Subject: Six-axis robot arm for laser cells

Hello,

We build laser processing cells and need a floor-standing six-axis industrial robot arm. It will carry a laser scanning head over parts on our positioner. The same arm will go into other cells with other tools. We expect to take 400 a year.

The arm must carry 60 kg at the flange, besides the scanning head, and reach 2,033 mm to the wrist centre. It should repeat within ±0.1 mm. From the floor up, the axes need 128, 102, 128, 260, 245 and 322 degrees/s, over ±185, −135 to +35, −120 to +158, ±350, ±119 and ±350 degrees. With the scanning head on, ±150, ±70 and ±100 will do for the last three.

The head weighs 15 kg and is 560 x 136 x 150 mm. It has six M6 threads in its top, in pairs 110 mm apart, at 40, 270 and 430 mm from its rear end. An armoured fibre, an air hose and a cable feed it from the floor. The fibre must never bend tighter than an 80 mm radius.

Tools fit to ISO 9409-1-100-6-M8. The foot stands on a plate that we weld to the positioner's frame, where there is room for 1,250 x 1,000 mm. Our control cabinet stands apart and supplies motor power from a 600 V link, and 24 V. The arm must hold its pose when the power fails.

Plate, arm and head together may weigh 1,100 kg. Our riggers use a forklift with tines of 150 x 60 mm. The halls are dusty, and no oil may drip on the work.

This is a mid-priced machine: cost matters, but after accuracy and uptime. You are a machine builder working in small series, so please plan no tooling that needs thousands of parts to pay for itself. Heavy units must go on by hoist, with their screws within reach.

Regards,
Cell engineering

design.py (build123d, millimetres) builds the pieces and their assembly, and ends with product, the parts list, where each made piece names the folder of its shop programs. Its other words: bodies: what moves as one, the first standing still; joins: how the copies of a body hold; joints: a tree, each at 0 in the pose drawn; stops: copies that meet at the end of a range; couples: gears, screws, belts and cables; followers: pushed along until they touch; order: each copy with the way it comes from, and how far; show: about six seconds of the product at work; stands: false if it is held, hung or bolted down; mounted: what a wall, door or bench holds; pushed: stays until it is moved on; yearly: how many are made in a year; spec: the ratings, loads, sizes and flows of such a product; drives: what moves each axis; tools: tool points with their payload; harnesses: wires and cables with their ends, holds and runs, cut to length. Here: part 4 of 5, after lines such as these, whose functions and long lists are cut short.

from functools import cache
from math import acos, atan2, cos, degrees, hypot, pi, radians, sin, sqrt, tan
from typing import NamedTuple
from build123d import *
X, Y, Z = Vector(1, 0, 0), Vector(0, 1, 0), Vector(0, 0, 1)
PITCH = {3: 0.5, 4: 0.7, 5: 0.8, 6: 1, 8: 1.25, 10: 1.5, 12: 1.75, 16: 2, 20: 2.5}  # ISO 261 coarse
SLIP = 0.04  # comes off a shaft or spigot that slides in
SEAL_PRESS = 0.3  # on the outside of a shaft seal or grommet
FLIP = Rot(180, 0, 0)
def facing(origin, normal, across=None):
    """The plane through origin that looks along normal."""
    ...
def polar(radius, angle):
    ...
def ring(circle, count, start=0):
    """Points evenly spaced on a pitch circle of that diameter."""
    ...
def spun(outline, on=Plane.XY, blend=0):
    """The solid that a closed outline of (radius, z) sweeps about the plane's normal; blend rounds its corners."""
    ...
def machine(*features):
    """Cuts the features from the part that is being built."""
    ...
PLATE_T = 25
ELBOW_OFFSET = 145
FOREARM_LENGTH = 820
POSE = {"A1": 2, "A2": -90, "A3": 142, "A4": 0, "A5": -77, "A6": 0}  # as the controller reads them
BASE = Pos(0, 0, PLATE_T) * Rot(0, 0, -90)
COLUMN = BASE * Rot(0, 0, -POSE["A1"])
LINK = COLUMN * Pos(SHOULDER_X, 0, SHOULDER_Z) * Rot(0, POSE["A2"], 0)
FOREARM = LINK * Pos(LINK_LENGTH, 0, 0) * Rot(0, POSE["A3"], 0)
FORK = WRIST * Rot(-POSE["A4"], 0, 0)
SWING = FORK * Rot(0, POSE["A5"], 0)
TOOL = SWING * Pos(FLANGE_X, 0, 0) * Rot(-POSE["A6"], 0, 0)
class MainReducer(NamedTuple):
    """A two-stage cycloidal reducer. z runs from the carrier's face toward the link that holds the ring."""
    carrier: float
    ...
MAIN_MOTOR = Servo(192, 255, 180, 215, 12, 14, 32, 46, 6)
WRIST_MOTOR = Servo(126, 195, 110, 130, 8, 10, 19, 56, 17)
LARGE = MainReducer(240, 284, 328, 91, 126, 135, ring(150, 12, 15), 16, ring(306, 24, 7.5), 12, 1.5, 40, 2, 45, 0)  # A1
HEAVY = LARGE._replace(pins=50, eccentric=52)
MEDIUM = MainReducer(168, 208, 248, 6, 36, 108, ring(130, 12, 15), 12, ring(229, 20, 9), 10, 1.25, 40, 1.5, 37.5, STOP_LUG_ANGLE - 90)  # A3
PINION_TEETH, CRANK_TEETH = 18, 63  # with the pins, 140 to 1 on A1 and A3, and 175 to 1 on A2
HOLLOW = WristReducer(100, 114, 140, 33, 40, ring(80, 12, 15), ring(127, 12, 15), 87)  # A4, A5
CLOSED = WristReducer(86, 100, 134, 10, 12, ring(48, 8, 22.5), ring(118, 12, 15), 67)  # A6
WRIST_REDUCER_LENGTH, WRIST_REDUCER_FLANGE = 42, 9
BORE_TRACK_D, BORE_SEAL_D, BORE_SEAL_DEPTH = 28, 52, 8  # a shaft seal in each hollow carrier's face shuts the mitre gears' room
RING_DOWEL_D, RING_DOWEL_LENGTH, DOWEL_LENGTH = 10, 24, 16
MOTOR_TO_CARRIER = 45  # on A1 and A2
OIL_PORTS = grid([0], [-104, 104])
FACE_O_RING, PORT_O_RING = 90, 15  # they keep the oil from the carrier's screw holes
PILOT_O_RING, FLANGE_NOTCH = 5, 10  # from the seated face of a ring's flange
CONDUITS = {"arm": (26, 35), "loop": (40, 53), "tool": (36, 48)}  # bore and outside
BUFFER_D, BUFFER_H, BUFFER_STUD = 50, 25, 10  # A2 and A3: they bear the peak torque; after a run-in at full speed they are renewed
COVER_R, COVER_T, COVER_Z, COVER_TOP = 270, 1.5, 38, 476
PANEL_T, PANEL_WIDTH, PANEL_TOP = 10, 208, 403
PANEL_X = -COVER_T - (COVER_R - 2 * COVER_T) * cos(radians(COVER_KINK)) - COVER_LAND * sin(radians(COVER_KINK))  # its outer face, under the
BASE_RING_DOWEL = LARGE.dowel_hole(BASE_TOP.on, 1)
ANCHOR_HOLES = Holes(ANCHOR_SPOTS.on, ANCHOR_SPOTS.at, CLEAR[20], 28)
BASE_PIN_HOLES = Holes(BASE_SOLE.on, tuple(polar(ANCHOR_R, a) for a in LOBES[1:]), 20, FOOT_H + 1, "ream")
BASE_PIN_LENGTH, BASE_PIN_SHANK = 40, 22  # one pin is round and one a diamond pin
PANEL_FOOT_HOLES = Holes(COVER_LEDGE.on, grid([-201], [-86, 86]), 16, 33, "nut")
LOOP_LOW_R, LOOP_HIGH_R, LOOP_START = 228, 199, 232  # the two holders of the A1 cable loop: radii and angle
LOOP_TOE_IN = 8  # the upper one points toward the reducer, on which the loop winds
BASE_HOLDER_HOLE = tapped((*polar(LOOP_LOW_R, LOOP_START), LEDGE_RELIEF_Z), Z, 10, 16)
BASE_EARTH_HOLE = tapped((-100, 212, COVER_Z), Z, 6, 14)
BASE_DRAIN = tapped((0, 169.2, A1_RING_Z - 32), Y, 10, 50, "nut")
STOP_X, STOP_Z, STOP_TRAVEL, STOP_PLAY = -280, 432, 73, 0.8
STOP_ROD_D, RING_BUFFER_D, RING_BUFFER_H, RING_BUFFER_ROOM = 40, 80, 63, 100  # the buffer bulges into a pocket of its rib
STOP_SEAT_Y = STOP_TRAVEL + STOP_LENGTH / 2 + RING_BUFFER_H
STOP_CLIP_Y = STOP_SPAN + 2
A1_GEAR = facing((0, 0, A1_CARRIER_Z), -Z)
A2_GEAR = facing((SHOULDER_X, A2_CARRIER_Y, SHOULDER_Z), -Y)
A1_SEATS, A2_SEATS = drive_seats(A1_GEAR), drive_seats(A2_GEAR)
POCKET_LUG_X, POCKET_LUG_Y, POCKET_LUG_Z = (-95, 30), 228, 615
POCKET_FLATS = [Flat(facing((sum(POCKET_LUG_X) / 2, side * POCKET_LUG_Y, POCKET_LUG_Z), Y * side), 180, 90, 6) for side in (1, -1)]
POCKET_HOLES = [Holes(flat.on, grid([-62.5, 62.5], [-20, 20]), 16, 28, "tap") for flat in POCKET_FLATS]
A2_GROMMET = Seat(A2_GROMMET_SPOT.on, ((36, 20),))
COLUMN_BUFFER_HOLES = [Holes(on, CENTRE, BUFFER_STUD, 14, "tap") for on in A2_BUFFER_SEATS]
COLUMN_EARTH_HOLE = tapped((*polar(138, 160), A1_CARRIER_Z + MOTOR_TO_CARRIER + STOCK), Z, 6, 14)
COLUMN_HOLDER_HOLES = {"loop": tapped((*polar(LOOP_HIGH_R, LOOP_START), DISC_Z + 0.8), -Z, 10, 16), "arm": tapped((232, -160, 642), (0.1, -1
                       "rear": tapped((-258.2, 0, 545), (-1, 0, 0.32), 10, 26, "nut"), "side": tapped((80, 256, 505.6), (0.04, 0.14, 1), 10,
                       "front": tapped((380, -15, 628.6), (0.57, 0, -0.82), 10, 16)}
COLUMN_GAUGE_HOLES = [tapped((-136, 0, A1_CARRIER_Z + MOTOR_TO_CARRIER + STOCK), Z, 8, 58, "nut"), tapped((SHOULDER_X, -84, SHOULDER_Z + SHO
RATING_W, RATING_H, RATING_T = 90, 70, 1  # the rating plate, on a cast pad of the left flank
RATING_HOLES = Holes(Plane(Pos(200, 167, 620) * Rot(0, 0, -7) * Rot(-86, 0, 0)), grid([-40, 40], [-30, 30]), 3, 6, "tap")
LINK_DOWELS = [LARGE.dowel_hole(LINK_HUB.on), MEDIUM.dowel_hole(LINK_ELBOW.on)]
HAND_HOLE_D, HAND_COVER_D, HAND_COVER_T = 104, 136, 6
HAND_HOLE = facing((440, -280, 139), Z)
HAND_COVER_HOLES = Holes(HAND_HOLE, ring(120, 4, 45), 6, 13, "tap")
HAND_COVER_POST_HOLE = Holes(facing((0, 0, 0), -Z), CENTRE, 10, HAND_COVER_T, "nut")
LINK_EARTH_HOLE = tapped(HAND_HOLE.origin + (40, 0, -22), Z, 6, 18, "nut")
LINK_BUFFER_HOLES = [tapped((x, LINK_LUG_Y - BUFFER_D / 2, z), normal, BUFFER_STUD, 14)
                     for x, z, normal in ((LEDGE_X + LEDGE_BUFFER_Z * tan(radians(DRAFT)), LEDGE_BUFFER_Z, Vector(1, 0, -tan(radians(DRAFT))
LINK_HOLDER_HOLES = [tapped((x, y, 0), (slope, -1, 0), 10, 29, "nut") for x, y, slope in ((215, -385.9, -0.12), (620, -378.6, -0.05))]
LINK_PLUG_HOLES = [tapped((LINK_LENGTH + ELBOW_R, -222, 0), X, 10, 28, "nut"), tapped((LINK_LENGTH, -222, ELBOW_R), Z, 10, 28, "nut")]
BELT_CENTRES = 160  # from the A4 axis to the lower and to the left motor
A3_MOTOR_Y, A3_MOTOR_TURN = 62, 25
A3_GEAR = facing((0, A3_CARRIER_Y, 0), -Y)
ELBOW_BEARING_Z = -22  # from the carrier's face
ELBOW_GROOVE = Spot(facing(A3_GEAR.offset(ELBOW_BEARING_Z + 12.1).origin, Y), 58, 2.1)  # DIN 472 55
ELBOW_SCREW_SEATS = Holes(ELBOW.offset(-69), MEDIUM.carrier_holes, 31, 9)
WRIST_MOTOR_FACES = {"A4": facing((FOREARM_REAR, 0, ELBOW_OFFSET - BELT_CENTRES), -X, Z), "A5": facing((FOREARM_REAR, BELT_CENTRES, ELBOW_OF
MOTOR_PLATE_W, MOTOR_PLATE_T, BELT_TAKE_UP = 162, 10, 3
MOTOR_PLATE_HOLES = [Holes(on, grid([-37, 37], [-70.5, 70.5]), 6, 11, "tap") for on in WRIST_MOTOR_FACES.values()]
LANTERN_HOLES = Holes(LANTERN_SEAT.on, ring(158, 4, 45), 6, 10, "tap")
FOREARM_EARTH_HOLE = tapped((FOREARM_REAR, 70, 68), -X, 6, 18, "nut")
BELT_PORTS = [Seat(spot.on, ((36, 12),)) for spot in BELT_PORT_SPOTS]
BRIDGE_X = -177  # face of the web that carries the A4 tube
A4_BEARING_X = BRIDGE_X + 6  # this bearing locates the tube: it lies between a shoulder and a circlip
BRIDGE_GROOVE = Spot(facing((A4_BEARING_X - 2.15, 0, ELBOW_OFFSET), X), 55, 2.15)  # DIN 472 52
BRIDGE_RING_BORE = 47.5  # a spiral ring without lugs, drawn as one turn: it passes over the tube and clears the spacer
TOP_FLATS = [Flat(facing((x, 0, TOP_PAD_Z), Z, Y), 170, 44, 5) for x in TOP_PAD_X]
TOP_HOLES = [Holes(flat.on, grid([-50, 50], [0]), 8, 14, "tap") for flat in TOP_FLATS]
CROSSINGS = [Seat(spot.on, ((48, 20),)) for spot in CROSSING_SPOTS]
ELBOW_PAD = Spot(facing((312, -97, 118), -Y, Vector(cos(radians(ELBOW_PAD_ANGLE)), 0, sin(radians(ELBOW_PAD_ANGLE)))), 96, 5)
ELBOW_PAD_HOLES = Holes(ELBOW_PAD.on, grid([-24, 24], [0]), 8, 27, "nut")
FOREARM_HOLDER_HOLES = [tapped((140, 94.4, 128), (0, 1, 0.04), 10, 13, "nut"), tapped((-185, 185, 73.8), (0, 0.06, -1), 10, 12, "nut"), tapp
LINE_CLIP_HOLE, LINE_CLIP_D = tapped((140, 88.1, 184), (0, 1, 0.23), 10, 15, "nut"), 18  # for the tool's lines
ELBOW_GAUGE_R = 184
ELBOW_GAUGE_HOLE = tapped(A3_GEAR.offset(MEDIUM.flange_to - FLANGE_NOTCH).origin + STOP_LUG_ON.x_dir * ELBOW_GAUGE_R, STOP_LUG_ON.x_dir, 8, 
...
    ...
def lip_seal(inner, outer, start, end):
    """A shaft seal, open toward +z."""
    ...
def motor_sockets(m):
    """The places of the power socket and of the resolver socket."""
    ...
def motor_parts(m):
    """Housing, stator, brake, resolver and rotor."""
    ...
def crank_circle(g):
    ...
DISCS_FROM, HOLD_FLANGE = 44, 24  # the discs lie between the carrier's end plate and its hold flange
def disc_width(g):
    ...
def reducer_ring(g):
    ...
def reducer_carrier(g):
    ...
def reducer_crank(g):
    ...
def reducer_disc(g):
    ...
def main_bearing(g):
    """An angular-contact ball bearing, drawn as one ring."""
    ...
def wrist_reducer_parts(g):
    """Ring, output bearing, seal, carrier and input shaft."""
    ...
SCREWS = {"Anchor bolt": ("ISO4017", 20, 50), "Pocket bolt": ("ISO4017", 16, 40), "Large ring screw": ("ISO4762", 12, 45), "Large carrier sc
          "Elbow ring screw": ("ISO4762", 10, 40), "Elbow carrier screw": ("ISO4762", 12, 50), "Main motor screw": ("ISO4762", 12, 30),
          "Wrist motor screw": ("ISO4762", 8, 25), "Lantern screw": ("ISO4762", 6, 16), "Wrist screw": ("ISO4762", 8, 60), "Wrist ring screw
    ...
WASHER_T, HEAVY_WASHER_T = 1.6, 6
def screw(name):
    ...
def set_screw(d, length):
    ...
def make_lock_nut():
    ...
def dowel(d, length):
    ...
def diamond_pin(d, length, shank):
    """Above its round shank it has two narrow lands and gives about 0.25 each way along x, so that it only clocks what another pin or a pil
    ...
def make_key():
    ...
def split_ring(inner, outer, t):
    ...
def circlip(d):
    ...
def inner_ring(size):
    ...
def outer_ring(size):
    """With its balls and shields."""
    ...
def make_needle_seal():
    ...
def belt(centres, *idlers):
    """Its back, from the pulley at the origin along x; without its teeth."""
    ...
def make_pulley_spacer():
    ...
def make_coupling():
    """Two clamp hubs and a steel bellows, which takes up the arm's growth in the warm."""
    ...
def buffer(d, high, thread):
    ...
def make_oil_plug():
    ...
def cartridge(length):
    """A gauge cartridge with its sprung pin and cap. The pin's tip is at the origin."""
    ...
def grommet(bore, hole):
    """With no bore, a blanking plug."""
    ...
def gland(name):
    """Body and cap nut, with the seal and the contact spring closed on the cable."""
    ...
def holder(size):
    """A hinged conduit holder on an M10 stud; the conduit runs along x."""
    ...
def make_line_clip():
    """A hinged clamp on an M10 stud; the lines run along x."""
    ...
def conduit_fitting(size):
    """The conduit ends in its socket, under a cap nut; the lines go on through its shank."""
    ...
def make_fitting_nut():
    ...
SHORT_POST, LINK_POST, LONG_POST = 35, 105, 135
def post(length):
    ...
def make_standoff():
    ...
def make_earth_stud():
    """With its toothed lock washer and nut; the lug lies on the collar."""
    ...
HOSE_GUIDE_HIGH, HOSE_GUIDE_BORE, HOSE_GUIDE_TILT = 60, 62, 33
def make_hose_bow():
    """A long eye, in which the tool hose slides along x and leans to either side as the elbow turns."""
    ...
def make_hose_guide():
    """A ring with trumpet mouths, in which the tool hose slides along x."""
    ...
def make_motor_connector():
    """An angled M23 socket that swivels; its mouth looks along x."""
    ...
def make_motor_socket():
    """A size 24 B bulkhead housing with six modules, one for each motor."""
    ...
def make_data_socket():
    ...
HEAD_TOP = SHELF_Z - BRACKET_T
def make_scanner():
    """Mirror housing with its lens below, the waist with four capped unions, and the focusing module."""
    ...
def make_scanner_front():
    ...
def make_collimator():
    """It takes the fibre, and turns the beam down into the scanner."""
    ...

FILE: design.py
def make_hose_clamp():
    """Two shells: a round collar that closes on the conduit's ribs, and a slim sleeve for the lines. The hose comes in along -z."""
    r, collar, neck = CONDUITS["tool"][1] / 2, COLLAR_D / 2, INLET_D / 2
    with BuildPart() as clamp:
        add(spun([(0, 0), (collar - 2, 0), (collar + 1, -12), (collar - 2, 2 - COLLAR_LENGTH), (neck, -COLLAR_LENGTH - 8), (neck, 6 - CLAMP_LENGTH), (neck - 3, -CLAMP_LENGTH), (0, -CLAMP_LENGTH)], blend=2))
        with Locations(Rot(0, 0, CLAMP_LEAN) * Pos(0, 0, CLAMP_FOOT_Z)):
            Box(CLAMP_FOOT, 18, CLAMP_FOOT_LENGTH, align=(Align.MIN, Align.CENTER, Align.MAX))
        add(spun([(0, 0), (r + 2, 0), (r, -6), (r, 2 - COLLAR_LENGTH), (INLET_BORE / 2, 2 - COLLAR_LENGTH), (INLET_BORE / 2, -CLAMP_LENGTH), (0, -CLAMP_LENGTH)]), mode=Mode.SUBTRACT)
        machine(CLAMP_HOLES)
    return clamp.part


# ---------------------------------------------------------------- Where the copies stand

def turn(angle):
    return Rot(0, 0, angle)


def along(z):
    return Pos(0, 0, z)


def point(place, x=0, y=0, z=0):
    return [round(v, 3) for v in (place * Pos(x, y, z)).position]


def way(place, x=0, y=0, z=0):
    return [round(v, 6) for v in ((place * Pos(x, y, z)).position - place.position).normalized()]


def screws(name, frame, holes, lift=0):
    """One screw in each hole, with its head that far above the face."""
    return [frame * place * screw(name) for place in holes.places(lift)]


class MainDrive(NamedTuple):
    """One of the three main drives as it stands: the carrier's frame, the motor's, and how far the ring is turned."""
    gear: MainReducer
    frame: Location
    motor: Location
    to_carrier: float
    ring_angle: float

    @property
    def ring(self):
        return self.frame * turn(self.ring_angle)

    @property
    def cranks(self):
        return [self.frame * Pos(x, y) * turn(self.gear.pins * self.ring_angle) for x, y in ring(crank_circle(self.gear), 3)]

    @property
    def discs(self):
        return [self.frame * turn(180 * k) * Pos(*polar(self.gear.throw, self.gear.pins * self.ring_angle), DISCS_FROM + k * (disc_width(self.gear) + 1)) for k in (0, 1)]

    @property
    def rotor(self):
        return self.frame * along(-self.to_carrier) * turn(-self.gear.pins * self.ring_angle * CRANK_TEETH / PINION_TEETH)

    def ring_screws(self, name):
        return [self.ring * Pos(x, y, self.gear.flange_from + self.gear.ring_screw + 1) * FLIP * screw(name) for x, y in self.gear.ring_holes]


def main_drive(gear, frame, to_carrier, motor_angle, ring_angle):
    return MainDrive(gear, frame, frame * along(-to_carrier) * turn(motor_angle), to_carrier, ring_angle)


A1_DRIVE = main_drive(LARGE, COLUMN * A1_GEAR.location, MOTOR_TO_CARRIER, 90, 180 - POSE["A1"])
A2_DRIVE = main_drive(HEAVY, COLUMN * A2_GEAR.location, MOTOR_TO_CARRIER, 0, -POSE["A2"])
A3_DRIVE = main_drive(MEDIUM, FOREARM * A3_GEAR.location, A3_TO_CARRIER, 180 - A3_MOTOR_TURN, POSE["A3"])
LARGE_DRIVES, MAIN_DRIVES = (A1_DRIVE, A2_DRIVE), (A1_DRIVE, A2_DRIVE, A3_DRIVE)

# Shafts of the wrist: z along each. A gear that meshes with a gap is turned by half a tooth
SHAFTS = FOREARM * facing((0, 0, ELBOW_OFFSET), X).location
INNER_SHAFTS = SHAFTS * turn(-POSE["A4"])
CROSS = FORK * facing((MITRE_X, 0, 0), Y).location
BEND = FORK * facing((0, 0, 0), Y).location
STUB = CROSS * turn(180 / LARGE_MITRE_TEETH)
CROSS_SHAFTS = [place * turn(180 / SMALL_MITRE_TEETH) for place in (CROSS, BEND * turn(POSE["A5"]))]
NOSE = SWING * facing((0, 0, 0), X).location
FLANGE = TOOL * facing((0, 0, 0), X).location
HOLLOW_RINGS = [SHAFTS * along(FOREARM_LENGTH + A4_CARRIER_X) * FLIP, BEND * along(A5_CARRIER_Y) * FLIP]
HOLLOW_CARRIERS = [HOLLOW_RINGS[0] * turn(POSE["A4"]), HOLLOW_RINGS[1] * turn(-POSE["A5"])]
CLOSED_RING = NOSE * along(A6_CARRIER_X) * FLIP
KEYED = [(SHAFTS, A4_TUBE), (INNER_SHAFTS, A5_TUBE), (INNER_SHAFTS, A6_SHAFT), (STUB, STUB_SHAFT), (BEND, INPUT_SLEEVE),
         *((place, CROSS_SHAFT) for place in CROSS_SHAFTS), (NOSE, INPUT_SHAFT)]
WRIST_BELTS = [FORK * CHEEK.location * place * along(lift) for place, lift in zip((Pos(MITRE_X, 0), turn(180)), BELT_LIFTS)]
IDLERS = [place * Pos(IDLER_X - MITRE_X, IDLER_Z, -IDLER_W / 2) for place in WRIST_BELTS]
NEEDLE_SEALS = [place * along(shaft.start + NEEDLE_SUNK) for place, shaft in ((INNER_SHAFTS, A5_TUBE), (CROSS, STUB_SHAFT), (BEND, INPUT_SLEEVE))]
NEEDLE_BEARINGS = [place * along(NEEDLE_SEAL_W) for place in NEEDLE_SEALS]
LARGE_MITRES = [place * FLIP for place in (INNER_SHAFTS * along(APEX_X), STUB)]
SMALL_MITRES = [LARGE_MITRES[0], *CROSS_SHAFTS, NOSE]
MITRE_BEARINGS = [place * along(SMALL_MITRE_BACK) for place in (*CROSS_SHAFTS, SMALL_MITRES[0])]
A5_BEARINGS = [CROSS * along(-75), CROSS * along(-57), SHAFTS * along(A5_BEARING_X)]

WRIST_MOTORS = [*(FOREARM * facing(on.offset(MOTOR_PLATE_T).origin, X).location * turn(angle) for on, angle in zip(WRIST_MOTOR_FACES.values(), (-90, 180))), SHAFTS * along(A6_MOTOR_X) * turn(-135)]
WRIST_ROTORS = [*WRIST_MOTORS[:2], INNER_SHAFTS * along(A6_MOTOR_X)]
PULLEY_SPACERS = [place * along(WRIST_MOTOR.collar) for place in WRIST_ROTORS[:2]]
MOTOR_PULLEYS = [PULLEY_SPACERS[0] * along(MOTOR_PLATE_T), PULLEY_SPACERS[1] * along(MOTOR_PLATE_T + MOTOR_PULLEY_W) * FLIP]
CONNECTORS = [*(d.motor * place * turn(swivel) for d, swivel in zip(MAIN_DRIVES, (90, 180, 180)) for place in motor_sockets(MAIN_MOTOR)),
              *(motor * place * turn(90) for motor in WRIST_MOTORS for place in motor_sockets(WRIST_MOTOR))]

PANEL_AT = BASE * Plane((PANEL_X, -PANEL_WIDTH / 2, PANEL_TOP), -Z, X).location
COVERS = [BASE * Plane((PANEL_X - COVER_T, side * COVER_GAP / 2, z), Y * side, X).location for side, z in ((1, COVER_Z), (-1, COVER_TOP))]
LEFT_SEATS, RIGHT_SEATS = ([place * half.at(s) * Pos(0, y) * FLIP for s, y, _ in half.holes] for place, half in zip(COVERS, (LEFT_COVER, RIGHT_COVER)))
GUIDE_SEATS = [*LEFT_SEATS[3:5], *RIGHT_SEATS[3:5]]
GUIDES = [*(BASE * turn(a + GUIDE_SWEEP / 2) * Plane((COVER_R - COVER_T, 0, COVER_Z), -Y, -X).location for a in GUIDE_ANGLES[:2]),
          RIGHT_SEATS[3] * GUIDE_HOLES.places(COVER_T)[0].inverse()]
BOXES = [BASE * Plane((PANEL_X, 0, z), -Y, -X).location for z in BOX_ZS]
LIDS = [box * along(BOX_DEPTH + GASKET_FITTED) for box in BOXES]
BOARD_AT = BOXES[1] * Pos(0, BOARD_Y, BOX_FLOOR + STANDOFF_H)
EARTH_STUDS = [BOXES[0] * Pos(0, EARTH_Y, BOX_FLOOR), BASE * BASE_EARTH_HOLE.on.location, COLUMN * COLUMN_EARTH_HOLE.on.location, FOREARM * FOREARM_EARTH_HOLE.on.location,
               LINK * LINK_EARTH_HOLE.on.location, *(PANEL_AT * place * FLIP for place in PANEL_EARTH_HOLES.places(-PANEL_T))]
ENTRIES = [box * Pos(*BOX_WINDOW[:2], BOX_FLOOR + GASKET_FITTED) for box in BOXES]
GLANDS_AT = [(name, entry * Pos(*at, ENTRY_T)) for entry, names, points in zip(ENTRIES, ENTRY_GLANDS, ENTRY_POINTS) for name, at in zip(names, points)]
STOP_AT = BASE * facing((STOP_X, 0, STOP_Z), -Y).location
STOP_ENDS = [STOP_AT * FLIP, STOP_AT]
HAND_COVER_AT = LINK * HAND_HOLE.location * along(GASKET_FITTED)
POCKET_WEBS = [COLUMN * Pos(sum(POCKET_LUG_X) / 2, 0, POCKET_Z - POCKET_H / 2) * turn(a) * facing((x - POCKET_PLATE_T / 2, POCKET_LUG_Y + POCKET_PLATE_T, 0), X).location
               for a in (0, 180) for x in POCKET_WEB_XS]
ELBOW_BRACKET_AT = FOREARM * ELBOW_PAD.on.location * turn(-90) * Pos(-ELBOW_FOOT_SCREW, -ELBOW_BRACKET_W / 2)
FITTINGS = {size: ELBOW_BRACKET_AT * ELBOW_BRACKET.at(s) * Pos(0, y, ELBOW_BRACKET_T) for size, (s, y) in FITTING_PLACES.items()}
HOSE_PLATE_AT = FOREARM * TOP_FLATS[0].on.location
HOSE_ARM_AT = FOREARM * TOP_FLATS[1].on.location * Pos(HOSE_ARM_Y, -HOSE_ARM.width / 2)
HEAD = TOOL * Pos(HEAD_OUT, 0, 0)
SHELF_AT = HEAD * along(HEAD_TOP)
CLAMP_AT, CLAMP_BRACKET_AT = HEAD * HOSE_INLET.location, HEAD * CLAMP_BRACKET_ON
CLAMP_SCREWS = [CLAMP_BRACKET_AT * place * FLIP for holes in CLAMP_BRACKET_HOLES for place in holes.places(-CLAMP_BRACKET_T)]
FEELER_AT = HEAD * Plane.XZ.offset(-FEELER_Y).location


def mount(frame, hole, run, lift=0):
    """The foot of a holder in that hole, turned so that its conduit lies along run."""
    return frame * Plane(hole.places(lift)[0].position, run - hole.on.z_dir * run.dot(hole.on.z_dir), hole.on.z_dir).location


LOOP_HOLDERS = [mount(BASE, BASE_HOLDER_HOLE, Vector(polar(1, LOOP_START + 90))), mount(COLUMN, COLUMN_HOLDER_HOLES["loop"], Vector(polar(1, LOOP_START - 90 + LOOP_TOE_IN)))]
ARM_HOLDERS = [mount(COLUMN, COLUMN_HOLDER_HOLES["arm"], Vector(0.55, 0, 0.84), LONG_POST),
               mount(FOREARM, FOREARM_HOLDER_HOLES[0], Vector(-1, 0, 0.3), SHORT_POST), mount(FOREARM, FOREARM_HOLDER_HOLES[1], -X), mount(HAND_COVER_AT, HAND_COVER_POST_HOLE, Vector(1, -0.55, 0), LINK_POST)]
TOOL_HOLDERS = [mount(COLUMN, COLUMN_HOLDER_HOLES["rear"], Y), mount(COLUMN, COLUMN_HOLDER_HOLES["side"], X), mount(COLUMN, COLUMN_HOLDER_HOLES["front"], Vector(-0.6, -1, 0), SHORT_POST),
                mount(LINK, LINK_HOLDER_HOLES[0], X),
                mount(FOREARM, FOREARM_HOLDER_HOLES[2], -X), mount(BASE * along(-PLATE_T), PLATE_HOLDER_HOLE, Vector(1, -0.22, 0), SHORT_POST)]
LINE_CLIP_AT = mount(FOREARM, LINE_CLIP_HOLE, Vector(-0.7, 0, 0.7))
HOSE_BOW_AT = mount(LINK, LINK_HOLDER_HOLES[1], X)
RAISED_HOLDERS = [TOOL_HOLDERS[2], ARM_HOLDERS[1], TOOL_HOLDERS[5]]
HOSE_GUIDE_AT = mount(HOSE_ARM_AT, HOSE_ARM_HOLES[2], Vector(0, *polar(-1, HOSE_GUIDE_TILT)))
LOCK_NUTS = [HOSE_GUIDE_AT * along(-HOSE_ARM.t) * FLIP, HAND_COVER_AT * along(HAND_COVER_T)]
# Each gauge cartridge: its link, its hole, and how far below the hole's mouth the notched face lies. It is set to depth, and its thread lock keeps it there
GAUGES = {"Gauge cartridge": [(COLUMN, COLUMN_GAUGE_HOLES[1], 26), (SHAFTS, HOUSING_GAUGE_HOLE, 25), (SWING, SWING_GAUGE_HOLE, 12.5)],
          "Long gauge cartridge": [(FORK, FORK_GAUGE_HOLE, 40)], "Column gauge cartridge": [(COLUMN, COLUMN_GAUGE_HOLES[0], 59)],
          "Elbow gauge cartridge": [(FOREARM, ELBOW_GAUGE_HOLE, ELBOW_GAUGE_R - MEDIUM.flange // 2)]}


def glands(name):
    return [place * gland(name) for size, place in GLANDS_AT if size == name]


def cartridges(name):
    piece = cartridge(GAUGES[name][0][2])
    return [frame * hole.places(0.5 - depth)[0] * piece for frame, hole, depth in GAUGES[name]]


if __name__ == "__main__":
    main_housing, main_stator, main_brake, main_resolver, main_rotor = motor_parts(MAIN_MOTOR)
    small_housing, small_stator, small_brake, small_resolver, small_rotor = motor_parts(WRIST_MOTOR)
    hollow_ring, hollow_bearing, hollow_seal, hollow_carrier, hollow_input = wrist_reducer_parts(HOLLOW)
    closed_ring, closed_bearing, closed_seal, closed_carrier, closed_input = wrist_reducer_parts(CLOSED)
    large_crank, large_disc = reducer_crank(LARGE), reducer_disc(LARGE)
    shoulder_crank, shoulder_disc = reducer_crank(HEAVY), reducer_disc(HEAVY)
    elbow_crank, elbow_disc = reducer_crank(MEDIUM), reducer_disc(MEDIUM)
    main_pinion, large_mitre, small_mitre = make_main_pinion(), make_large_mitre_gear(), make_small_mitre_gear()

    motor_pulley, pulley_40, pulley_25, pulley_12 = make_motor_pulley(), make_pulley_40(), make_pulley_25(), make_pulley_12()
    connector_box, connector, key, oil_plug = make_connector_box(), make_motor_connector(), make_key(), make_oil_plug()

    assembly = Compound(children=[
        BASE * along(-PLATE_T) * make_floor_plate(),  # Floor plate-1
        BASE * Pos(*BASE_PIN_HOLES.at[0], -BASE_PIN_SHANK) * dowel(BASE_PIN_HOLES.d, BASE_PIN_LENGTH),  # Base pin-1
        BASE * Pos(*BASE_PIN_HOLES.at[1], -BASE_PIN_SHANK) * turn(90) * diamond_pin(BASE_PIN_HOLES.d, BASE_PIN_LENGTH, BASE_PIN_SHANK),  # Diamond pin-1
        BASE * make_base(),  # Base-1
        *[BASE * place * sleeve(21, 37, 0, 3) for place in ANCHOR_HOLES.places()],  # Anchor washer
        *screws("Anchor bolt", BASE, ANCHOR_HOLES, 3),  # Anchor bolt
        PANEL_AT * make_connector_panel(),  # Connector panel-1
        *screws("Panel screw", BASE, PANEL_FOOT_HOLES, PANEL_T),  # Panel screw
        STOP_AT * make_trailing_stop(),  # Trailing stop-1
        STOP_AT * make_stop_rod(),  # Stop rod-1
        *[end * along(STOP_SEAT_Y) * sleeve(STOP_ROD_D - 1, RING_BUFFER_D, -RING_BUFFER_H, 0) for end in STOP_ENDS],  # Ring buffer
        COVERS[0] * make_left_base_cover(),  # Left base cover-1
        COVERS[1] * make_right_base_cover(),  # Right base cover-1
        *[place * screw("Cover screw") for place in (*LEFT_SEATS[:3], *RIGHT_SEATS[:3])],  # Cover screw
        *[place * make_cable_guide() for place in GUIDES],  # Cable guide
        *[place * screw("Guide screw") for place in GUIDE_SEATS],  # Guide screw
        *screws("Seam screw", GUIDES[1], GUIDE_HOLES, 2 * COVER_T),  # Seam screw
        *[box * connector_box for box in BOXES],  # Connector box
        *[s for box in BOXES for s in screws("Box screw", box, BOX_MOUNT_HOLES)[2:]],  # Box screw
        *[place * along(-(GASKET_T + GASKET_FITTED) / 2) * make_entry_gasket() for place in ENTRIES],  # Entry gasket
        *[s for box in BOXES for s in screws("Entry screw", box, BOX_MOUNT_HOLES, GASKET_FITTED + ENTRY_T)[:2]],  # Entry screw
        *[place * make_earth_stud() for place in EARTH_STUDS],  # Earth stud
        ENTRIES[0] * make_motor_cable_entry(),  # Motor cable entry-1
        ENTRIES[1] * make_data_cable_entry(),  # Data cable entry-1
        *glands("Large gland"),  # Large gland
        *glands("Medium gland"),  # Medium gland
        *glands("Small gland"),  # Small gland
        *glands("Data gland"),  # Data gland
        *[lid * along(-(GASKET_T + GASKET_FITTED) / 2) * make_lid_gasket() for lid in LIDS],  # Lid gasket
        *[BOARD_AT * Pos(x, y, -STANDOFF_H) * make_standoff() for x, y in BOARD_HOLES],  # Standoff
        BOARD_AT * make_resolver_board(),  # Resolver board-1
        *[BOARD_AT * Pos(x, y, BOARD_T) * screw("Board screw") for x, y in BOARD_HOLES],  # Board screw
        LIDS[0] * make_motor_box_lid(),  # Motor box lid-1
        LIDS[1] * make_data_box_lid(),  # Data box lid-1
        *[s for box in BOXES for s in screws("Lid screw", box, BOX_LID_HOLES, GASKET_FITTED + LID_T)],  # Lid screw
        LIDS[0] * along(LID_T) * make_motor_socket(),  # Motor socket-1
        *screws("Motor socket screw", LIDS[0], MOTOR_SOCKET_HOLES, 4),  # Motor socket screw
        LIDS[1] * along(LID_T) * make_data_socket(),  # Data socket-1
        *screws("Data socket screw", LIDS[1], DATA_SOCKET_HOLES, 3),  # Data socket screw

        COLUMN * make_column(),  # Column-1
        COLUMN * RATING_HOLES.on.location * make_rating_plate(),  # Rating plate-1
        *screws("Rating plate screw", COLUMN, RATING_HOLES, RATING_T),  # Rating plate screw
        *[COLUMN * flat.on.location * make_pocket_plate() for flat in POCKET_FLATS],  # Pocket plate
        *[place * make_pocket_web() for place in POCKET_WEBS],  # Pocket web
        *[COLUMN * Pos(POCKET_X, side * POCKET_Y, POCKET_Z) * make_fork_pocket() for side in (1, -1)],  # Fork pocket
        *[s for holes in POCKET_HOLES for s in screws("Pocket bolt", COLUMN, holes, POCKET_PLATE_T)],  # Pocket bolt
        LINK * make_link_arm(),  # Link arm-1
        HAND_COVER_AT * along(-(GASKET_T + GASKET_FITTED) / 2) * make_hand_hole_gasket(),  # Hand hole gasket-1
        HAND_COVER_AT * make_hand_hole_cover(),  # Hand hole cover-1
        *screws("Hand cover screw", LINK, HAND_COVER_HOLES, GASKET_FITTED + HAND_COVER_T),  # Hand cover screw
        FOREARM * make_forearm(),  # Forearm-1

        *[frame * hole.places(-hole.depth)[0] * diamond_pin(RING_DOWEL_D, RING_DOWEL_LENGTH, hole.depth) for frame, hole in zip((BASE, LINK, LINK), (BASE_RING_DOWEL, *LINK_DOWELS))],  # Ring dowel
        A1_DRIVE.ring * reducer_ring(LARGE),  # Large reducer ring-1
        A1_DRIVE.frame * reducer_carrier(LARGE),  # Large reducer carrier-1
        *[place * large_crank for place in A1_DRIVE.cranks],  # Large reducer crank
        *[place * large_disc for place in A1_DRIVE.discs],  # Large reducer disc
        *[A1_DRIVE.frame * place * main_bearing(LARGE) for place in (along(22), along(LARGE.length - 2) * FLIP)],  # Large reducer bearing
        A1_DRIVE.frame * lip_seal(LARGE.carrier, LARGE.carrier + 20, 11, 20),  # Large reducer seal-1
        A1_DRIVE.frame * o_ring(LARGE.body - 2.4, LARGE.flange_to + PILOT_O_RING),  # Large reducer pilot O-ring-1
        A1_DRIVE.frame * o_ring(FACE_O_RING, 1.2),  # Large reducer face O-ring-1
        A2_DRIVE.ring * reducer_ring(HEAVY),  # Shoulder reducer ring-1
        A2_DRIVE.frame * reducer_carrier(HEAVY),  # Shoulder reducer carrier-1
        *[place * shoulder_crank for place in A2_DRIVE.cranks],  # Shoulder reducer crank
        *[place * shoulder_disc for place in A2_DRIVE.discs],  # Shoulder reducer disc
        *[A2_DRIVE.frame * place * main_bearing(HEAVY) for place in (along(22), along(HEAVY.length - 2) * FLIP)],  # Shoulder reducer bearing
        A2_DRIVE.frame * lip_seal(HEAVY.carrier, HEAVY.carrier + 20, 11, 20),  # Shoulder reducer seal-1
        A2_DRIVE.frame * o_ring(HEAVY.body - 2.4, HEAVY.flange_to + PILOT_O_RING),  # Shoulder reducer pilot O-ring-1
        A2_DRIVE.frame * o_ring(FACE_O_RING, 1.2),  # Shoulder reducer face O-ring-1
        *[d.frame * Pos(x, y) * o_ring(PORT_O_RING, 1.2) for d in LARGE_DRIVES for x, y in OIL_PORTS],  # Port O-ring
        *[s for d in LARGE_DRIVES for s in d.ring_screws("Large ring screw")],  # Large ring screw
        *[s for _, motor_side in (A1_SEATS, A2_SEATS) for s in screws("Large carrier screw", COLUMN, motor_side[3])],  # Large carrier screw
        *[d.frame * lip_seal(50, 68 + SEAL_PRESS, -8, 0) for d in LARGE_DRIVES],  # Main pinion seal
        *[d.rotor * main_pinion for d in LARGE_DRIVES],  # Main pinion
        A3_DRIVE.ring * reducer_ring(MEDIUM),  # Elbow reducer ring-1
        A3_DRIVE.frame * reducer_carrier(MEDIUM),  # Elbow reducer carrier-1
        *[place * elbow_crank for place in A3_DRIVE.cranks],  # Elbow reducer crank
        *[place * elbow_disc for place in A3_DRIVE.discs],  # Elbow reducer disc
        *[A3_DRIVE.frame * place * main_bearing(MEDIUM) for place in (along(22), along(MEDIUM.length - 2) * FLIP)],  # Elbow reducer bearing
        A3_DRIVE.frame * lip_seal(MEDIUM.carrier, MEDIUM.carrier + 20, 11, 20),  # Elbow reducer seal-1
        A3_DRIVE.frame * o_ring(MEDIUM.body - 2.4, MEDIUM.flange_to + PILOT_O_RING),  # Elbow reducer pilot O-ring-1
        A3_DRIVE.frame * o_ring(FACE_O_RING, 1.2),  # Elbow reducer face O-ring-1
        *A3_DRIVE.ring_screws("Elbow ring screw"),  # Elbow ring screw
        *[FOREARM * place * sleeve(13, 30, 0, HEAVY_WASHER_T) for place in ELBOW_SCREW_SEATS.places(-ELBOW_SCREW_SEATS.depth)],  # Heavy washer
        *screws("Elbow carrier screw", FOREARM, ELBOW_SCREW_SEATS, HEAVY_WASHER_T - ELBOW_SCREW_SEATS.depth),  # Elbow carrier screw
        A3_DRIVE.frame * lip_seal(30, 62 + SEAL_PRESS, -7, 0),  # Elbow pinion seal-1
        A3_DRIVE.frame * along(ELBOW_BEARING_Z) * inner_ring("6907"),  # Inner ring 6907-1
        A3_DRIVE.frame * along(ELBOW_BEARING_Z) * outer_ring("6907"),  # Outer ring 6907-1
        A3_DRIVE.frame * along(ELBOW_BEARING_Z + BEARINGS["6907"][2]) * split_ring(49.5, ELBOW_GROOVE.d, 2),  # Elbow circlip-1
        A3_DRIVE.rotor * make_elbow_pinion(),  # Elbow pinion-1
        *[d.rotor * along(DRAW_BOLT_SEAT) * sleeve(8.2, 12, 0, SEAL_WASHER_T) for d in MAIN_DRIVES],  # Seal washer
        *[d.rotor * along(DRAW_BOLT_SEAT + SEAL_WASHER_T) * screw("Draw bolt") for d in MAIN_DRIVES],  # Draw bolt
        *[d.motor * main_housing for d in MAIN_DRIVES],  # Main motor housing
        *[d.motor * main_stator for d in MAIN_DRIVES],  # Main motor stator
        *[d.motor * main_brake for d in MAIN_DRIVES],  # Main motor brake
        *[d.motor * main_resolver for d in MAIN_DRIVES],  # Main motor resolver
        *[d.rotor * main_rotor for d in MAIN_DRIVES],  # Main motor rotor
        *[d.motor * Pos(x, y, -MAIN_MOTOR.flange) * FLIP * screw("Main motor screw") for d in MAIN_DRIVES for x, y in MAIN_MOTOR.holes],  # Main motor screw

        *[place * small_housing for place in WRIST_MOTORS],  # Wrist motor housing
        *[place * small_stator for place in WRIST_MOTORS],  # Wrist motor stator
        *[place * small_brake for place in WRIST_MOTORS],  # Wrist motor brake
        *[place * small_resolver for place in WRIST_MOTORS],  # Wrist motor resolver
        *[place * small_rotor for place in WRIST_ROTORS],  # Wrist motor rotor
        *[WRIST_MOTORS[2] * Pos(x, y, -WRIST_MOTOR.flange) * FLIP * screw("Wrist motor screw") for x, y in WRIST_MOTOR.holes],  # Wrist motor screw
        *[place * Pos(x, y, -WRIST_MOTOR.flange) * FLIP * screw("Belt motor screw") for place in WRIST_MOTORS[:2] for x, y in WRIST_MOTOR.holes],  # Belt motor screw
        *[FOREARM * on.location * make_motor_plate() for on in WRIST_MOTOR_FACES.values()],  # Motor plate
        *[FOREARM * place * sleeve(6.4, 12, 0, WASHER_T) for holes in MOTOR_PLATE_HOLES for place in holes.places(MOTOR_PLATE_T)],  # Motor plate washer
        *[s for holes in MOTOR_PLATE_HOLES for s in screws("Motor plate screw", FOREARM, holes, MOTOR_PLATE_T + WASHER_T)],  # Motor plate screw
        *[place * make_pulley_spacer() for place in PULLEY_SPACERS],  # Pulley spacer
        *[place * connector for place in CONNECTORS[:6]],  # Main motor socket
        *[place * connector for place in CONNECTORS[6:]],  # Wrist motor socket
        SHAFTS * make_motor_lantern(),  # Motor lantern-1
        SHAFTS * LANTERN_KEY_HOLE.places(-2)[0] * set_screw(8, 12),  # Lantern plug-1
        *screws("Lantern screw", FOREARM, LANTERN_HOLES, 8),  # Lantern screw
        INNER_SHAFTS * along(COUPLING_X - COUPLING_LENGTH) * make_coupling(),  # Coupling-1
        *[place * motor_pulley for place in MOTOR_PULLEYS],  # Motor pulley
        *[place * PULLEY_SET_HOLE.on.location * set_screw(6, 6) for place in MOTOR_PULLEYS],  # Set screw
        SHAFTS * along(A4_PULLEY_X + PULLEY_W / 2) * turn(-90) * belt(BELT_CENTRES),  # Motor belt-1
        SHAFTS * along(A5_PULLEY_X + PULLEY_W / 2) * belt(BELT_CENTRES),  # Motor belt-2
        SHAFTS * make_a4_tube(),  # A4 tube-1
        INNER_SHAFTS * make_a5_tube(),  # A5 tube-1
        INNER_SHAFTS * make_a6_shaft(),  # A6 shaft-1
        STUB * make_stub_shaft(),  # Stub shaft-1
        STUB * make_stub_spacer(),  # Stub spacer-1
        BEND * make_input_sleeve(),  # Input sleeve-1
        *[place * make_cross_shaft() for place in CROSS_SHAFTS],  # Cross shaft
        NOSE * make_input_shaft(),  # Input shaft-1
        *[place * shaft.keyseat(z).location * key for place, shaft in KEYED for z in shaft.keyseats],  # Key
        SHAFTS * along(BRIDGE_X) * FLIP * pulley_40,  # Pulley 40-1
        BEND * along(A5_PULLEY_Y) * pulley_40,  # Pulley 40-2
        INNER_SHAFTS * along(A5_PULLEY_X) * pulley_25,  # Pulley 25-1
        STUB * along(CHEEK_RIGHT) * FLIP * pulley_25,  # Pulley 25-2
        CROSS_SHAFTS[0] * along(A6_PULLEY_Y + NARROW_PULLEY_W) * FLIP * pulley_12,  # Pulley 12-1
        CROSS_SHAFTS[1] * along(A6_PULLEY_Y) * pulley_12,  # Pulley 12-2
        *[place * belt(-MITRE_X, (IDLER_X - MITRE_X, IDLER_Z)) for place in WRIST_BELTS],  # Wrist belt
        IDLERS[0] * make_short_eccentric(),  # Short eccentric-1
        IDLERS[1] * make_long_eccentric(),  # Long eccentric-1
        *screws("Short idler screw", IDLERS[0], eccentric_hole(SHORT_ECCENTRIC)),  # Short idler screw
        *screws("Long idler screw", IDLERS[1], eccentric_hole(LONG_ECCENTRIC)),  # Long idler screw
        *[place * inner_ring("6202") for place in IDLERS],  # Inner ring 6202
        *[place * outer_ring("6202") for place in IDLERS],  # Outer ring 6202
        *[place * FLIP * circlip(15) for place in IDLERS],  # Circlip 15
        *[place * large_mitre for place in LARGE_MITRES],  # Large mitre gear
        *[place * along(LARGE_MITRE_BACK) * sleeve(25.1, 35, -SHIM_T, 0) for place in LARGE_MITRES],  # Large shim
        *[place * small_mitre for place in SMALL_MITRES],  # Small mitre gear
        *[place * along(SMALL_MITRE_BACK) * sleeve(12.1, 18, -SHIM_T, 0) for place in SMALL_MITRES],  # Small shim
        *[place * circlip(40) for place in (SHAFTS * along(A4_PULLEY_X) * FLIP, BEND * along(A5_PULLEY_Y) * FLIP, *(end * along(STOP_CLIP_Y) for end in STOP_ENDS))],  # Circlip 40
        *[place * circlip(25) for place in (INNER_SHAFTS * along(A5_BEARING_X) * FLIP, STUB * along(A5_PULLEY_Y) * FLIP)],  # Circlip 25
        SMALL_MITRES[0] * along(MITRE_BEARING_BACK) * circlip(12),  # Circlip 12-1
        *[shaft * place * circlip(12) for shaft in CROSS_SHAFTS for place in (along(A6_PULLEY_Y) * FLIP, along(MITRE_BEARING_BACK))],  # Circlip 12
        *[shaft * along(A6_PULLEY_Y + NARROW_PULLEY_W) * circlip(12) for shaft in CROSS_SHAFTS],  # Circlip 12
        *[place * split_ring(37, STUB_GROOVE.d, 1.75) for place in (CROSS * along(-75) * FLIP, NOSE * along(NOSE_BEARING_X))],  # Bore circlip
        SHAFTS * along(A4_BEARING_X) * inner_ring("6808"),  # Inner ring 6808-1
        SHAFTS * along(A4_BEARING_X) * outer_ring("6808"),  # Outer ring 6808-1
        SHAFTS * along(A4_BEARING_X) * FLIP * split_ring(BRIDGE_RING_BORE, BRIDGE_GROOVE.d, 2),  # Bridge circlip-1
        SHAFTS * make_tube_spacer(),  # Tube spacer-1
        SHAFTS * along(FOREARM_LENGTH + A4_CARRIER_X) * inner_ring("6305"),  # Inner ring 6305-1
        SHAFTS * along(FOREARM_LENGTH + A4_CARRIER_X) * outer_ring("6305"),  # Outer ring 6305-1
        *[place * sleeve(12 + SLIP, NEEDLE_D, 0, NEEDLE_W) for place in NEEDLE_BEARINGS],  # Needle bearing
        *[INNER_SHAFTS * along(x) * turned(STEADY_BUSH) for x in (A5_TUBE_START + STEADY_DEPTH - STEADY_W, A5_TUBE_END - STEADY_DEPTH)],  # Steady bush
        *[place * make_needle_seal() for place in NEEDLE_SEALS],  # Needle seal
        *[place * inner_ring("6905") for place in A5_BEARINGS],  # Inner ring 6905
        *[place * outer_ring("6905") for place in A5_BEARINGS],  # Outer ring 6905
        *[place * inner_ring("6001") for place in MITRE_BEARINGS],  # Inner ring 6001
        *[place * outer_ring("6001") for place in MITRE_BEARINGS],  # Outer ring 6001
        BEND * along(SWING_BEARING_Y) * FLIP * inner_ring("6008"),  # Inner ring 6008-1
        BEND * along(SWING_BEARING_Y) * FLIP * outer_ring("6008"),  # Outer ring 6008-1
        BEND * along(SWING_BEARING_Y) * split_ring(61, SWING_GROOVE.d, 2.5),  # Swing circlip-1
        BEND * along(SWING_LEFT) * FLIP * lip_seal(TRACK_D, 68 + SEAL_PRESS, 0, 8),  # Trunnion seal-1
        BEND * along(TRACK_Y) * turned(SEAL_TRACK),  # Seal track-1
        CROSS * along(-66) * lip_seal(STUB_TRACK_D, 42 + SEAL_PRESS, 0, 7),  # Stub seal-1
        *[place * along(BORE_SEAL_DEPTH) * FLIP * lip_seal(BORE_TRACK_D, BORE_SEAL_D + SEAL_PRESS, 0, 7) for place in HOLLOW_CARRIERS],  # Bore seal
        NOSE * along(NOSE_BEARING_X) * FLIP * inner_ring("6004"),  # Inner ring 6004-1
        NOSE * along(NOSE_BEARING_X) * FLIP * outer_ring("6004"),  # Outer ring 6004-1

        SHAFTS * make_wrist_housing(),  # Wrist housing-1
        *[SHAFTS * place * sleeve(8.4, 15, 0, WASHER_T) for place in HOUSING_SCREW_HOLES.places(-HOUSING_SCREW_HOLES.head[1])],  # Wrist washer
        *screws("Wrist screw", SHAFTS, HOUSING_SCREW_HOLES, WASHER_T - HOUSING_SCREW_HOLES.head[1]),  # Wrist screw
        SHAFTS * HOUSING_DOWEL.places(-HOUSING_DOWEL.depth)[0] * turn(90) * diamond_pin(HOUSING_DOWEL.d, DOWEL_LENGTH, HOUSING_DOWEL.depth),  # Wrist dowel-1
        FORK * make_wrist_fork(),  # Wrist fork-1
        SWING * make_swing_housing(),  # Swing housing-1
        *[place * hollow_ring for place in HOLLOW_RINGS],  # Hollow reducer ring
        *[place * hollow_bearing for place in HOLLOW_RINGS],  # Hollow reducer bearing
        *[place * hollow_seal for place in HOLLOW_RINGS],  # Hollow reducer seal
        *[place * hollow_input for place in HOLLOW_RINGS],  # Hollow reducer input
        *[place * hollow_carrier for place in HOLLOW_CARRIERS],  # Hollow reducer carrier
        CLOSED_RING * closed_ring,  # Flange reducer ring-1
        CLOSED_RING * closed_bearing,  # Flange reducer bearing-1
        CLOSED_RING * closed_seal,  # Flange reducer seal-1
        CLOSED_RING * closed_input,  # Flange reducer input-1
        CLOSED_RING * turn(POSE["A6"]) * closed_carrier,  # Flange reducer carrier-1

        *[s for frame, holes in ((SHAFTS, HOUSING_RING_HOLES), (FORK, CHEEK_HOLES), (SWING, NOSE_HOLES)) for s in screws("Wrist ring screw", frame, holes, WRIST_REDUCER_FLANGE)],  # Wrist ring screw
        *[place * Pos(x, y, WRIST_REDUCER_LENGTH - 7) * screw("Wrist carrier screw") for place in HOLLOW_CARRIERS for x, y in HOLLOW.carrier_holes],  # Wrist carrier screw
        BEND * make_trunnion(),  # Trunnion-1
        *screws("Trunnion screw", BEND, TRUNNION_SCREW_HOLES, -5),  # Trunnion screw
        CROSS * make_bearing_cap(),  # Bearing cap-1
        *screws("Cap screw", CROSS, CAP_SCREW_HOLES, -4),  # Cap screw
        FORK * CHEEK.location * make_belt_cover(),  # Belt cover-1
        *screws("Belt cover screw", FORK, BELT_COVER_HOLES, 8),  # Belt cover screw
        FLANGE * make_tool_flange(),  # Tool flange-1
        *screws("Flange screw", FLANGE, FLANGE_SCREW_HOLES, -6),  # Flange screw

        FLANGE * FLANGE_DOWEL.places(-FLANGE_DOWEL.depth)[0] * dowel(FLANGE_DOWEL.d, DOWEL_LENGTH),  # Dowel-1
        FLANGE * make_flange_plate(),  # Flange plate-1
        *screws("Tool screw", FLANGE, FLANGE_THREADS, BRACKET_T),  # Tool screw
        HEAD * Plane.XZ.offset(-BRACKET_T / 2).location * make_gusset(),  # Gusset-1
        *[FLANGE * Pos(0, z) * FLIP * screw("Gusset screw") for z in GUSSET_SCREW_ZS],  # Gusset screw
        SHELF_AT * make_head_shelf(),  # Head shelf-1
        *[s for holes in (SHELF_JOINT_HOLES, SHELF_COLLIMATOR_HOLES) for s in screws("Shelf screw", SHELF_AT, holes, -holes.head[1])],  # Shelf screw
        HEAD * make_scanner(),  # Scanner-1
        HEAD * make_scanner_front(),  # Scanner front-1
        HEAD * make_collimator(),  # Collimator-1
        CLAMP_BRACKET_AT * make_clamp_bracket(),  # Clamp bracket-1
        CLAMP_AT * make_hose_clamp(),  # Hose clamp-1
        *[place * screw("Clamp screw") for place in CLAMP_SCREWS],  # Clamp screw
        FEELER_AT * make_feeler_arm(),  # Feeler arm-1
        *screws("Head screw", SHELF_AT, SHELF_HEAD_HOLES),  # Head screw
        *[FEELER_AT * place * sleeve(6.4, 12, 0, WASHER_T) for place in FEELER_HOLES.places(-FEELER_SUNK)],  # Feeler washer
        *screws("Feeler screw", FEELER_AT, FEELER_HOLES, WASHER_T - FEELER_SUNK),  # Feeler screw

        *[frame * hole.on.location * buffer(BUFFER_D, BUFFER_H, BUFFER_STUD) for frame, holes in ((COLUMN, COLUMN_BUFFER_HOLES), (LINK, LINK_BUFFER_HOLES)) for hole in holes],  # Buffer
        *[FORK * hole.on.location * buffer(SMALL_BUFFER_D, SMALL_BUFFER_H, SMALL_BUFFER_STUD) for hole in FORK_BUFFER_HOLES],  # Small buffer
        *[frame * place * oil_plug for frame, holes in ((BASE, BASE_DRAIN), (COLUMN, A1_SEATS[1][4]), (COLUMN, A2_SEATS[1][4]), (LINK, LINK_PLUG_HOLES[0]),
                                                        (LINK, LINK_PLUG_HOLES[1]), *((FORK, hole) for hole in FORK_PLUG_HOLES), (SWING, SWING_PLUG_HOLE)) for place in holes.places()],  # Oil plug
        *cartridges("Column gauge cartridge"),  # Column gauge cartridge
        *cartridges("Long gauge cartridge"),  # Long gauge cartridge
        *cartridges("Elbow gauge cartridge"),  # Elbow gauge cartridge
        *cartridges("Gauge cartridge"),  # Gauge cartridge
        *[FOREARM * seat.on.location * grommet(0, 36) for seat in BELT_PORTS],  # Belt port plug
        COLUMN * A2_GROMMET.on.location * grommet(28, 36),  # Column grommet-1
        *[FOREARM * seat.on.location * grommet(36, 48) for seat in CROSSINGS],  # Forearm grommet
        ELBOW_BRACKET_AT * make_elbow_bracket(),  # Elbow bracket-1
        *screws("Bracket screw", FOREARM, ELBOW_PAD_HOLES, ELBOW_BRACKET.t),  # Bracket screw
        FITTINGS["arm"] * conduit_fitting("arm"),  # Arm fitting-1
        FITTINGS["tool"] * conduit_fitting("tool"),  # Tool fitting-1
        *[place * along(-ELBOW_BRACKET_T) * FLIP * make_fitting_nut() for place in FITTINGS.values()],  # Fitting nut
        HOSE_PLATE_AT * make_hose_plate(),  # Hose plate-1
        HOSE_ARM_AT * make_hose_arm(),  # Hose arm-1
        *[s for holes, t in zip(TOP_HOLES, (HOSE_PLATE_T, HOSE_ARM.t)) for s in screws("Pad screw", FOREARM, holes, t)],  # Pad screw
        ARM_HOLDERS[0] * along(-LONG_POST) * post(LONG_POST),  # Long post-1
        ARM_HOLDERS[3] * along(-LINK_POST) * post(LINK_POST),  # Link post-1
        *[place * along(-SHORT_POST) * post(SHORT_POST) for place in RAISED_HOLDERS],  # Short post
        *[place * holder("loop") for place in LOOP_HOLDERS],  # Loop holder
        *[place * holder("arm") for place in ARM_HOLDERS],  # Arm holder
        *[place * holder("tool") for place in TOOL_HOLDERS],  # Tool holder
        LINE_CLIP_AT * make_line_clip(),  # Line clip-1
        HOSE_BOW_AT * make_hose_bow(),  # Hose bow-1
        HOSE_GUIDE_AT * make_hose_guide(),  # Hose guide-1
        *[place * make_lock_nut() for place in LOCK_NUTS],  # Lock nut
    ])


# ---------------------------------------------------------------- Pieces

ORANGE, BLACK = "#e8741c paint", "#17171a paint"
MADE = {"Floor plate": ("mild steel S235", "#9a9686 paint"), "Base": ("ductile iron", ORANGE), "Column": ("ductile iron", ORANGE),
        **dict.fromkeys(["Link arm", "Forearm", "Wrist housing", "Wrist fork", "Swing housing", "Belt cover", "Motor lantern"], ("aluminium A356", ORANGE)),  # heat-treated to T6 before machining
        **dict.fromkeys(["Trunnion", "Bearing cap", "Hand hole cover"], ("aluminium 6061-T6", ORANGE)),
        **dict.fromkeys(["Left base cover", "Right base cover"], ("steel DC01", BLACK)),
        **dict.fromkeys(["Connector panel", "Motor box lid", "Data box lid", "Fork pocket", "Clamp bracket"], ("mild steel S235", BLACK)),
        **dict.fromkeys(["Pocket plate", "Pocket web"], ("structural steel S355", BLACK)),
        **dict.fromkeys(["Elbow bracket", "Hose arm", "Hose plate", "Motor cable entry", "Data cable entry"], ("mild steel S235", "zinc steel")),
        **dict.fromkeys(["Flange plate", "Head shelf", "Gusset"], ("aluminium 6061-T6", BLACK)),
        **dict.fromkeys(["A4 tube", "Tube spacer", "A5 tube", "Stub shaft", "Stub spacer", "Input sleeve", "Input shaft", "Short eccentric", "Long eccentric"], ("steel C45", "steel")),
        **dict.fromkeys(["A6 shaft", "Cross shaft"], ("hardened shaft steel", "steel")),  # sold ground to h5
        **dict.fromkeys(["Main pinion", "Elbow pinion"], ("case-hardening steel 16MnCr5", "steel")),
        **dict.fromkeys(["Motor pulley", "Pulley 40", "Pulley 25", "Pulley 12"], ("aluminium 7075-T6", "aluminium")),
        **dict.fromkeys(["Tool flange", "Trailing stop"], ("steel C45", "blackened steel")),
        "Stop rod": ("alloy steel 42CrMo4", "steel"), "Motor plate": ("mild steel S235", ORANGE),
        **dict.fromkeys(["Cable guide", "Rating plate"], ("aluminium 5052-H32", "aluminium")), **dict.fromkeys(["Lid gasket", "Entry gasket", "Hand hole gasket"], ("rubber NBR", "black rubber")),
        "Connector box": ("aluminium A356", BLACK), "Feeler arm": ("aluminium A356", "#f08a28 paint"), "Resolver board": ("FR4", "green plastic")}


def thread(d, start, end, male=True, place=Location(), fine=0):
    return {"male": male, "d": d, "pitch": fine or PITCH[d], "from": point(place, z=start), "to": point(place, z=end)}


def bought(name, material, finish, grams, *threads):
    return {"bought": name, "material": material, "finish": finish, "grams": grams, **({"threads": list(threads)} if threads else {})}


def unit(prefix, name, **parts):
    """The parts of one bought unit, each as (material, finish, grams, threads...)."""
    return {f"{prefix} {part.replace('_O_', ' O-')}": bought(name, *words) for part, words in parts.items()}


def motor_unit(prefix, name, kg, *threads):
    return unit(prefix, name, housing=("aluminium", "#222226 paint", 220 * kg), socket=("zinc", "black plastic", 70),
                stator=("steel", "copper", 400 * kg), rotor=("steel", "steel", 260 * kg, *threads), brake=("steel", "blackened steel", 108 * kg), resolver=("steel", "brass", 12 * kg))


def main_unit(prefix, name, g, kg):
    return unit(prefix, name, ring=("steel", ORANGE, 290 * kg), carrier=("steel", "steel", 340 * kg, *(thread(g.carrier_screw, 0, 26, False, Pos(*at)) for at in g.carrier_holes)),
                crank=("steel", "steel", 30 * kg), disc=("steel", "blackened steel", 100 * kg), bearing=("steel", "chrome", 38 * kg), seal=("rubber FKM", "brown rubber", 3 * kg),
                pilot_O_ring=("rubber FKM", "black rubber", 10), face_O_ring=("rubber FKM", "black rubber", 8))


def wrist_unit(prefix, name, ring, bearing, carrier, shaft, *threads):
    return unit(prefix, name, ring=("steel", "steel", ring), bearing=("steel", "chrome", bearing), seal=("rubber FKM", "black rubber", 7),
                carrier=("steel", "blackened steel", carrier, *threads), input=("steel", "steel", shaft))


PIECES = {
    **{name: {"folder": name.lower().replace(" ", "_"), "material": material, "finish": finish} for name, (material, finish) in MADE.items()},
    **{name: {"bought": f"{standard} M{d}x{length}"} for name, (standard, d, length) in SCREWS.items()},
    **{f"{side} ring {size}": {"bought": f"BEARING {size}" if size in ("6001", "6004", "6202") else f"sealed ball bearing {size}-2RS", "material": "steel", "finish": "steel"}
       for size in BEARINGS for side in ("Inner", "Outer")},
    **{f"Circlip {d}": bought(f"circlip DIN 471 {d}", "spring steel", "blackened steel", round(d * d / 290, 1)) | {"flexible": True} for d in CIRCLIPS},
    **{f"{name} circlip": bought(f"circlip DIN 472 {d}", "spring steel", "blackened steel", grams) | {"flexible": True} for name, d, grams in (("Bore", 42, 5), ("Elbow", 55, 8), ("Swing", 68, 16))},
    "Bridge circlip": bought("two-turn spiral circlip without lugs, for the groove of DIN 472 52", "spring steel", "blackened steel", 9) | {"flexible": True},
    "Needle bearing": bought("drawn-cup needle bearing DIN 618 HK 1210", "steel", "steel", 5), "Needle seal": bought("shaft seal G 12x16x3", "rubber NBR", "black rubber", 1),
    "Steady bush": bought("oiled sintered bush ISO 2795 12x15x16", "sintered bronze", "brass", 7),
    **{f"{size} mitre gear": bought(f"zerol mitre gear, module {MITRE_MODULE}, {teeth} teeth, hardened and ground, bored to order", "steel", "steel", grams)
       for size, teeth, grams in (("Large", LARGE_MITRE_TEETH, 205), ("Small", SMALL_MITRE_TEETH, 55))},
    "Large shim": bought("shim ring DIN 988 25x35x0.5", "steel", "steel", 2), "Small shim": bought("shim ring DIN 988 12x18x0.5", "steel", "steel", 0.5),
    **motor_unit("Main motor", "AC servo motor 600 V 4.9 kW, 27 Nm, 3000 rpm, with 24 V brake and resolver", 24, thread(8, MAIN_MOTOR.shaft_length, MAIN_MOTOR.shaft_length - MOTOR_SHAFT_THREAD, False)),
    **motor_unit("Wrist motor", "AC servo motor 600 V 1.5 kW, 6 Nm, 4500 rpm, with 24 V brake and resolver", 7.5),
    **main_unit("Large reducer", "cycloidal reducer size 320, 3136 Nm, with main bearings", LARGE, 44),
    **main_unit("Shoulder reducer", "cycloidal reducer size 380, 175:1, 3724 Nm, with main bearings", HEAVY, 44),
    **main_unit("Elbow reducer", "cycloidal reducer size 160, 1600 Nm, with main bearings", MEDIUM, 22),
    **wrist_unit("Hollow reducer", "hollow-shaft cycloidal reducer size 140, 87:1, 268 Nm", 1000, 90, 1800, 240),
    **wrist_unit("Flange reducer", "cycloidal reducer size 110, 67:1, 122 Nm", 950, 80, 1800, 95, *(thread(6, 0, 14, False, Pos(*at)) for at in CLOSED.carrier_holes)),
    "Base pin": {"bought": "ISO2338 20x40"}, "Dowel": {"bought": "ISO2338 8x16"}, "Set screw": {"bought": "ISO4026 M6x6"},
    **{name: bought(f"diamond locating pin {d} x {length}, hardened and ground", "steel", "steel", grams)
       for name, d, length, grams in (("Diamond pin", BASE_PIN_HOLES.d, BASE_PIN_LENGTH, 78), ("Ring dowel", RING_DOWEL_D, RING_DOWEL_LENGTH, 12),
                                      ("Wrist dowel", HOUSING_DOWEL.d, DOWEL_LENGTH, 5))},
    "Anchor washer": {"bought": "ISO7089 M20"}, **dict.fromkeys(["Feeler washer", "Motor plate washer"], {"bought": "ISO7089 M6"}),
    "Lantern plug": {"bought": "ISO4026 M8x12"}, "Lock nut": {"bought": "ISO4035 M10"},
    "Heavy washer": bought("hardened heavy washer DIN 7349 13", "steel", "blackened steel", 27),
    "Wrist washer": bought("hardened washer ISO 7092 8", "steel", "zinc steel", 1.5),
    "Seal washer": bought("sealing washer DIN 7603 8x12x1", "copper", "copper", 0.5),
    "Pulley spacer": bought("spacer ring 19x30x10 with keyway", "steel", "steel", 32),
    "Port O-ring": bought("O-ring 12 x 3", "rubber FKM", "black rubber", 1),
    **dict.fromkeys(["Main pinion seal", "Trunnion seal"], bought("shaft seal DIN 3760 50x68x8", "rubber FKM", "brown rubber", 22)),
    "Stub seal": bought("shaft seal DIN 3760 30x42x7", "rubber FKM", "brown rubber", 8), "Bore seal": bought("shaft seal DIN 3760 28x52x7", "rubber FKM", "brown rubber", 13),
    "Seal track": bought("inner ring IR 40x50x20, hardened and ground without lead", "steel", "steel", 110),
    "Elbow pinion seal": bought("shaft seal DIN 3760 30x62x7", "rubber FKM", "brown rubber", 15),
    "Key": bought("parallel key DIN 6885 A 4x4x10", "steel", "steel", 1),
    "Standoff": bought("hexagon spacer M3 x 10, male-female", "brass", "brass", 2, thread(3, 0, -5), thread(3, STANDOFF_H, STANDOFF_H - 6, False)),
    "Earth stud": bought("earth stud M6 with toothed lock washer and nut", "brass", "brass", 12, thread(6, 0, -12)),
    "Coupling": bought("metal bellows coupling 19/12 with keyed clamp hubs, 18 Nm, 1 mm axial travel", "aluminium", "aluminium", 110),
    "Motor belt": bought("high-power toothed belt 520-5M-9", "rubber CR", "black rubber", 20),
    "Wrist belt": bought("high-power toothed belt 710-5M-9", "rubber CR", "black rubber", 26),
    "Motor socket": bought("heavy-duty bulkhead socket 24 B, six modules of 6 poles, 830 V 16 A", "aluminium", "grey paint", 420),
    "Data socket": bought("flange socket M23, 12 poles", "brass", "chrome", 55),
    "Buffer": bought("polyurethane stop buffer 50 x 25, M10, 92 Shore A", "TPU", "black rubber", 95, thread(BUFFER_STUD, 0, -BUFFER_STUD - 1)),
    "Ring buffer": bought(f"polyurethane ring buffer {RING_BUFFER_D} x {STOP_ROD_D - 1} x {RING_BUFFER_H}, 92 Shore A", "TPU", "black rubber", 290),
    "Small buffer": bought("polyurethane stop buffer 40 x 20, M8, 92 Shore A", "TPU", "black rubber", 50, thread(SMALL_BUFFER_STUD, 0, -SMALL_BUFFER_STUD - 1)),
    "Oil plug": bought("hexagon screw plug M10, coated with thread sealant", "steel", "zinc steel", 13, thread(10, 0, -10)),
    **{name: bought(f"gauge cartridge M8 x {depth} with sprung pin and cap, coated with thread lock", "steel", "stainless steel", 10 + depth // 3, thread(8, depth, 3))
       for name, ((_, _, depth), *_) in GAUGES.items()},
    "Belt port plug": bought("blanking plug 36", "rubber NBR", "black rubber", 16),
    **{name: bought(f"EMC cable gland M{d}x{GLAND_PITCH}, IP68, with screen contact spring, for a {cable} mm cable", "brass", "chrome", d * d // 12, thread(d, 0, -GLAND_THREAD, fine=GLAND_PITCH))
       for name, (d, _, cable) in GLANDS.items()},
    "Column grommet": bought("grommet 28 x 36", "rubber NBR", "black rubber", 9),
    "Forearm grommet": bought("grommet 36 x 48", "rubber NBR", "black rubber", 12),
    **{name: bought(f"hexagon spacer M10 x {length}, male-female", "steel", "blackened steel", 2 * length, thread(10, 0, -12), thread(10, length, length - 16, False))
       for name, length in (("Short post", SHORT_POST), ("Link post", LINK_POST), ("Long post", LONG_POST))},
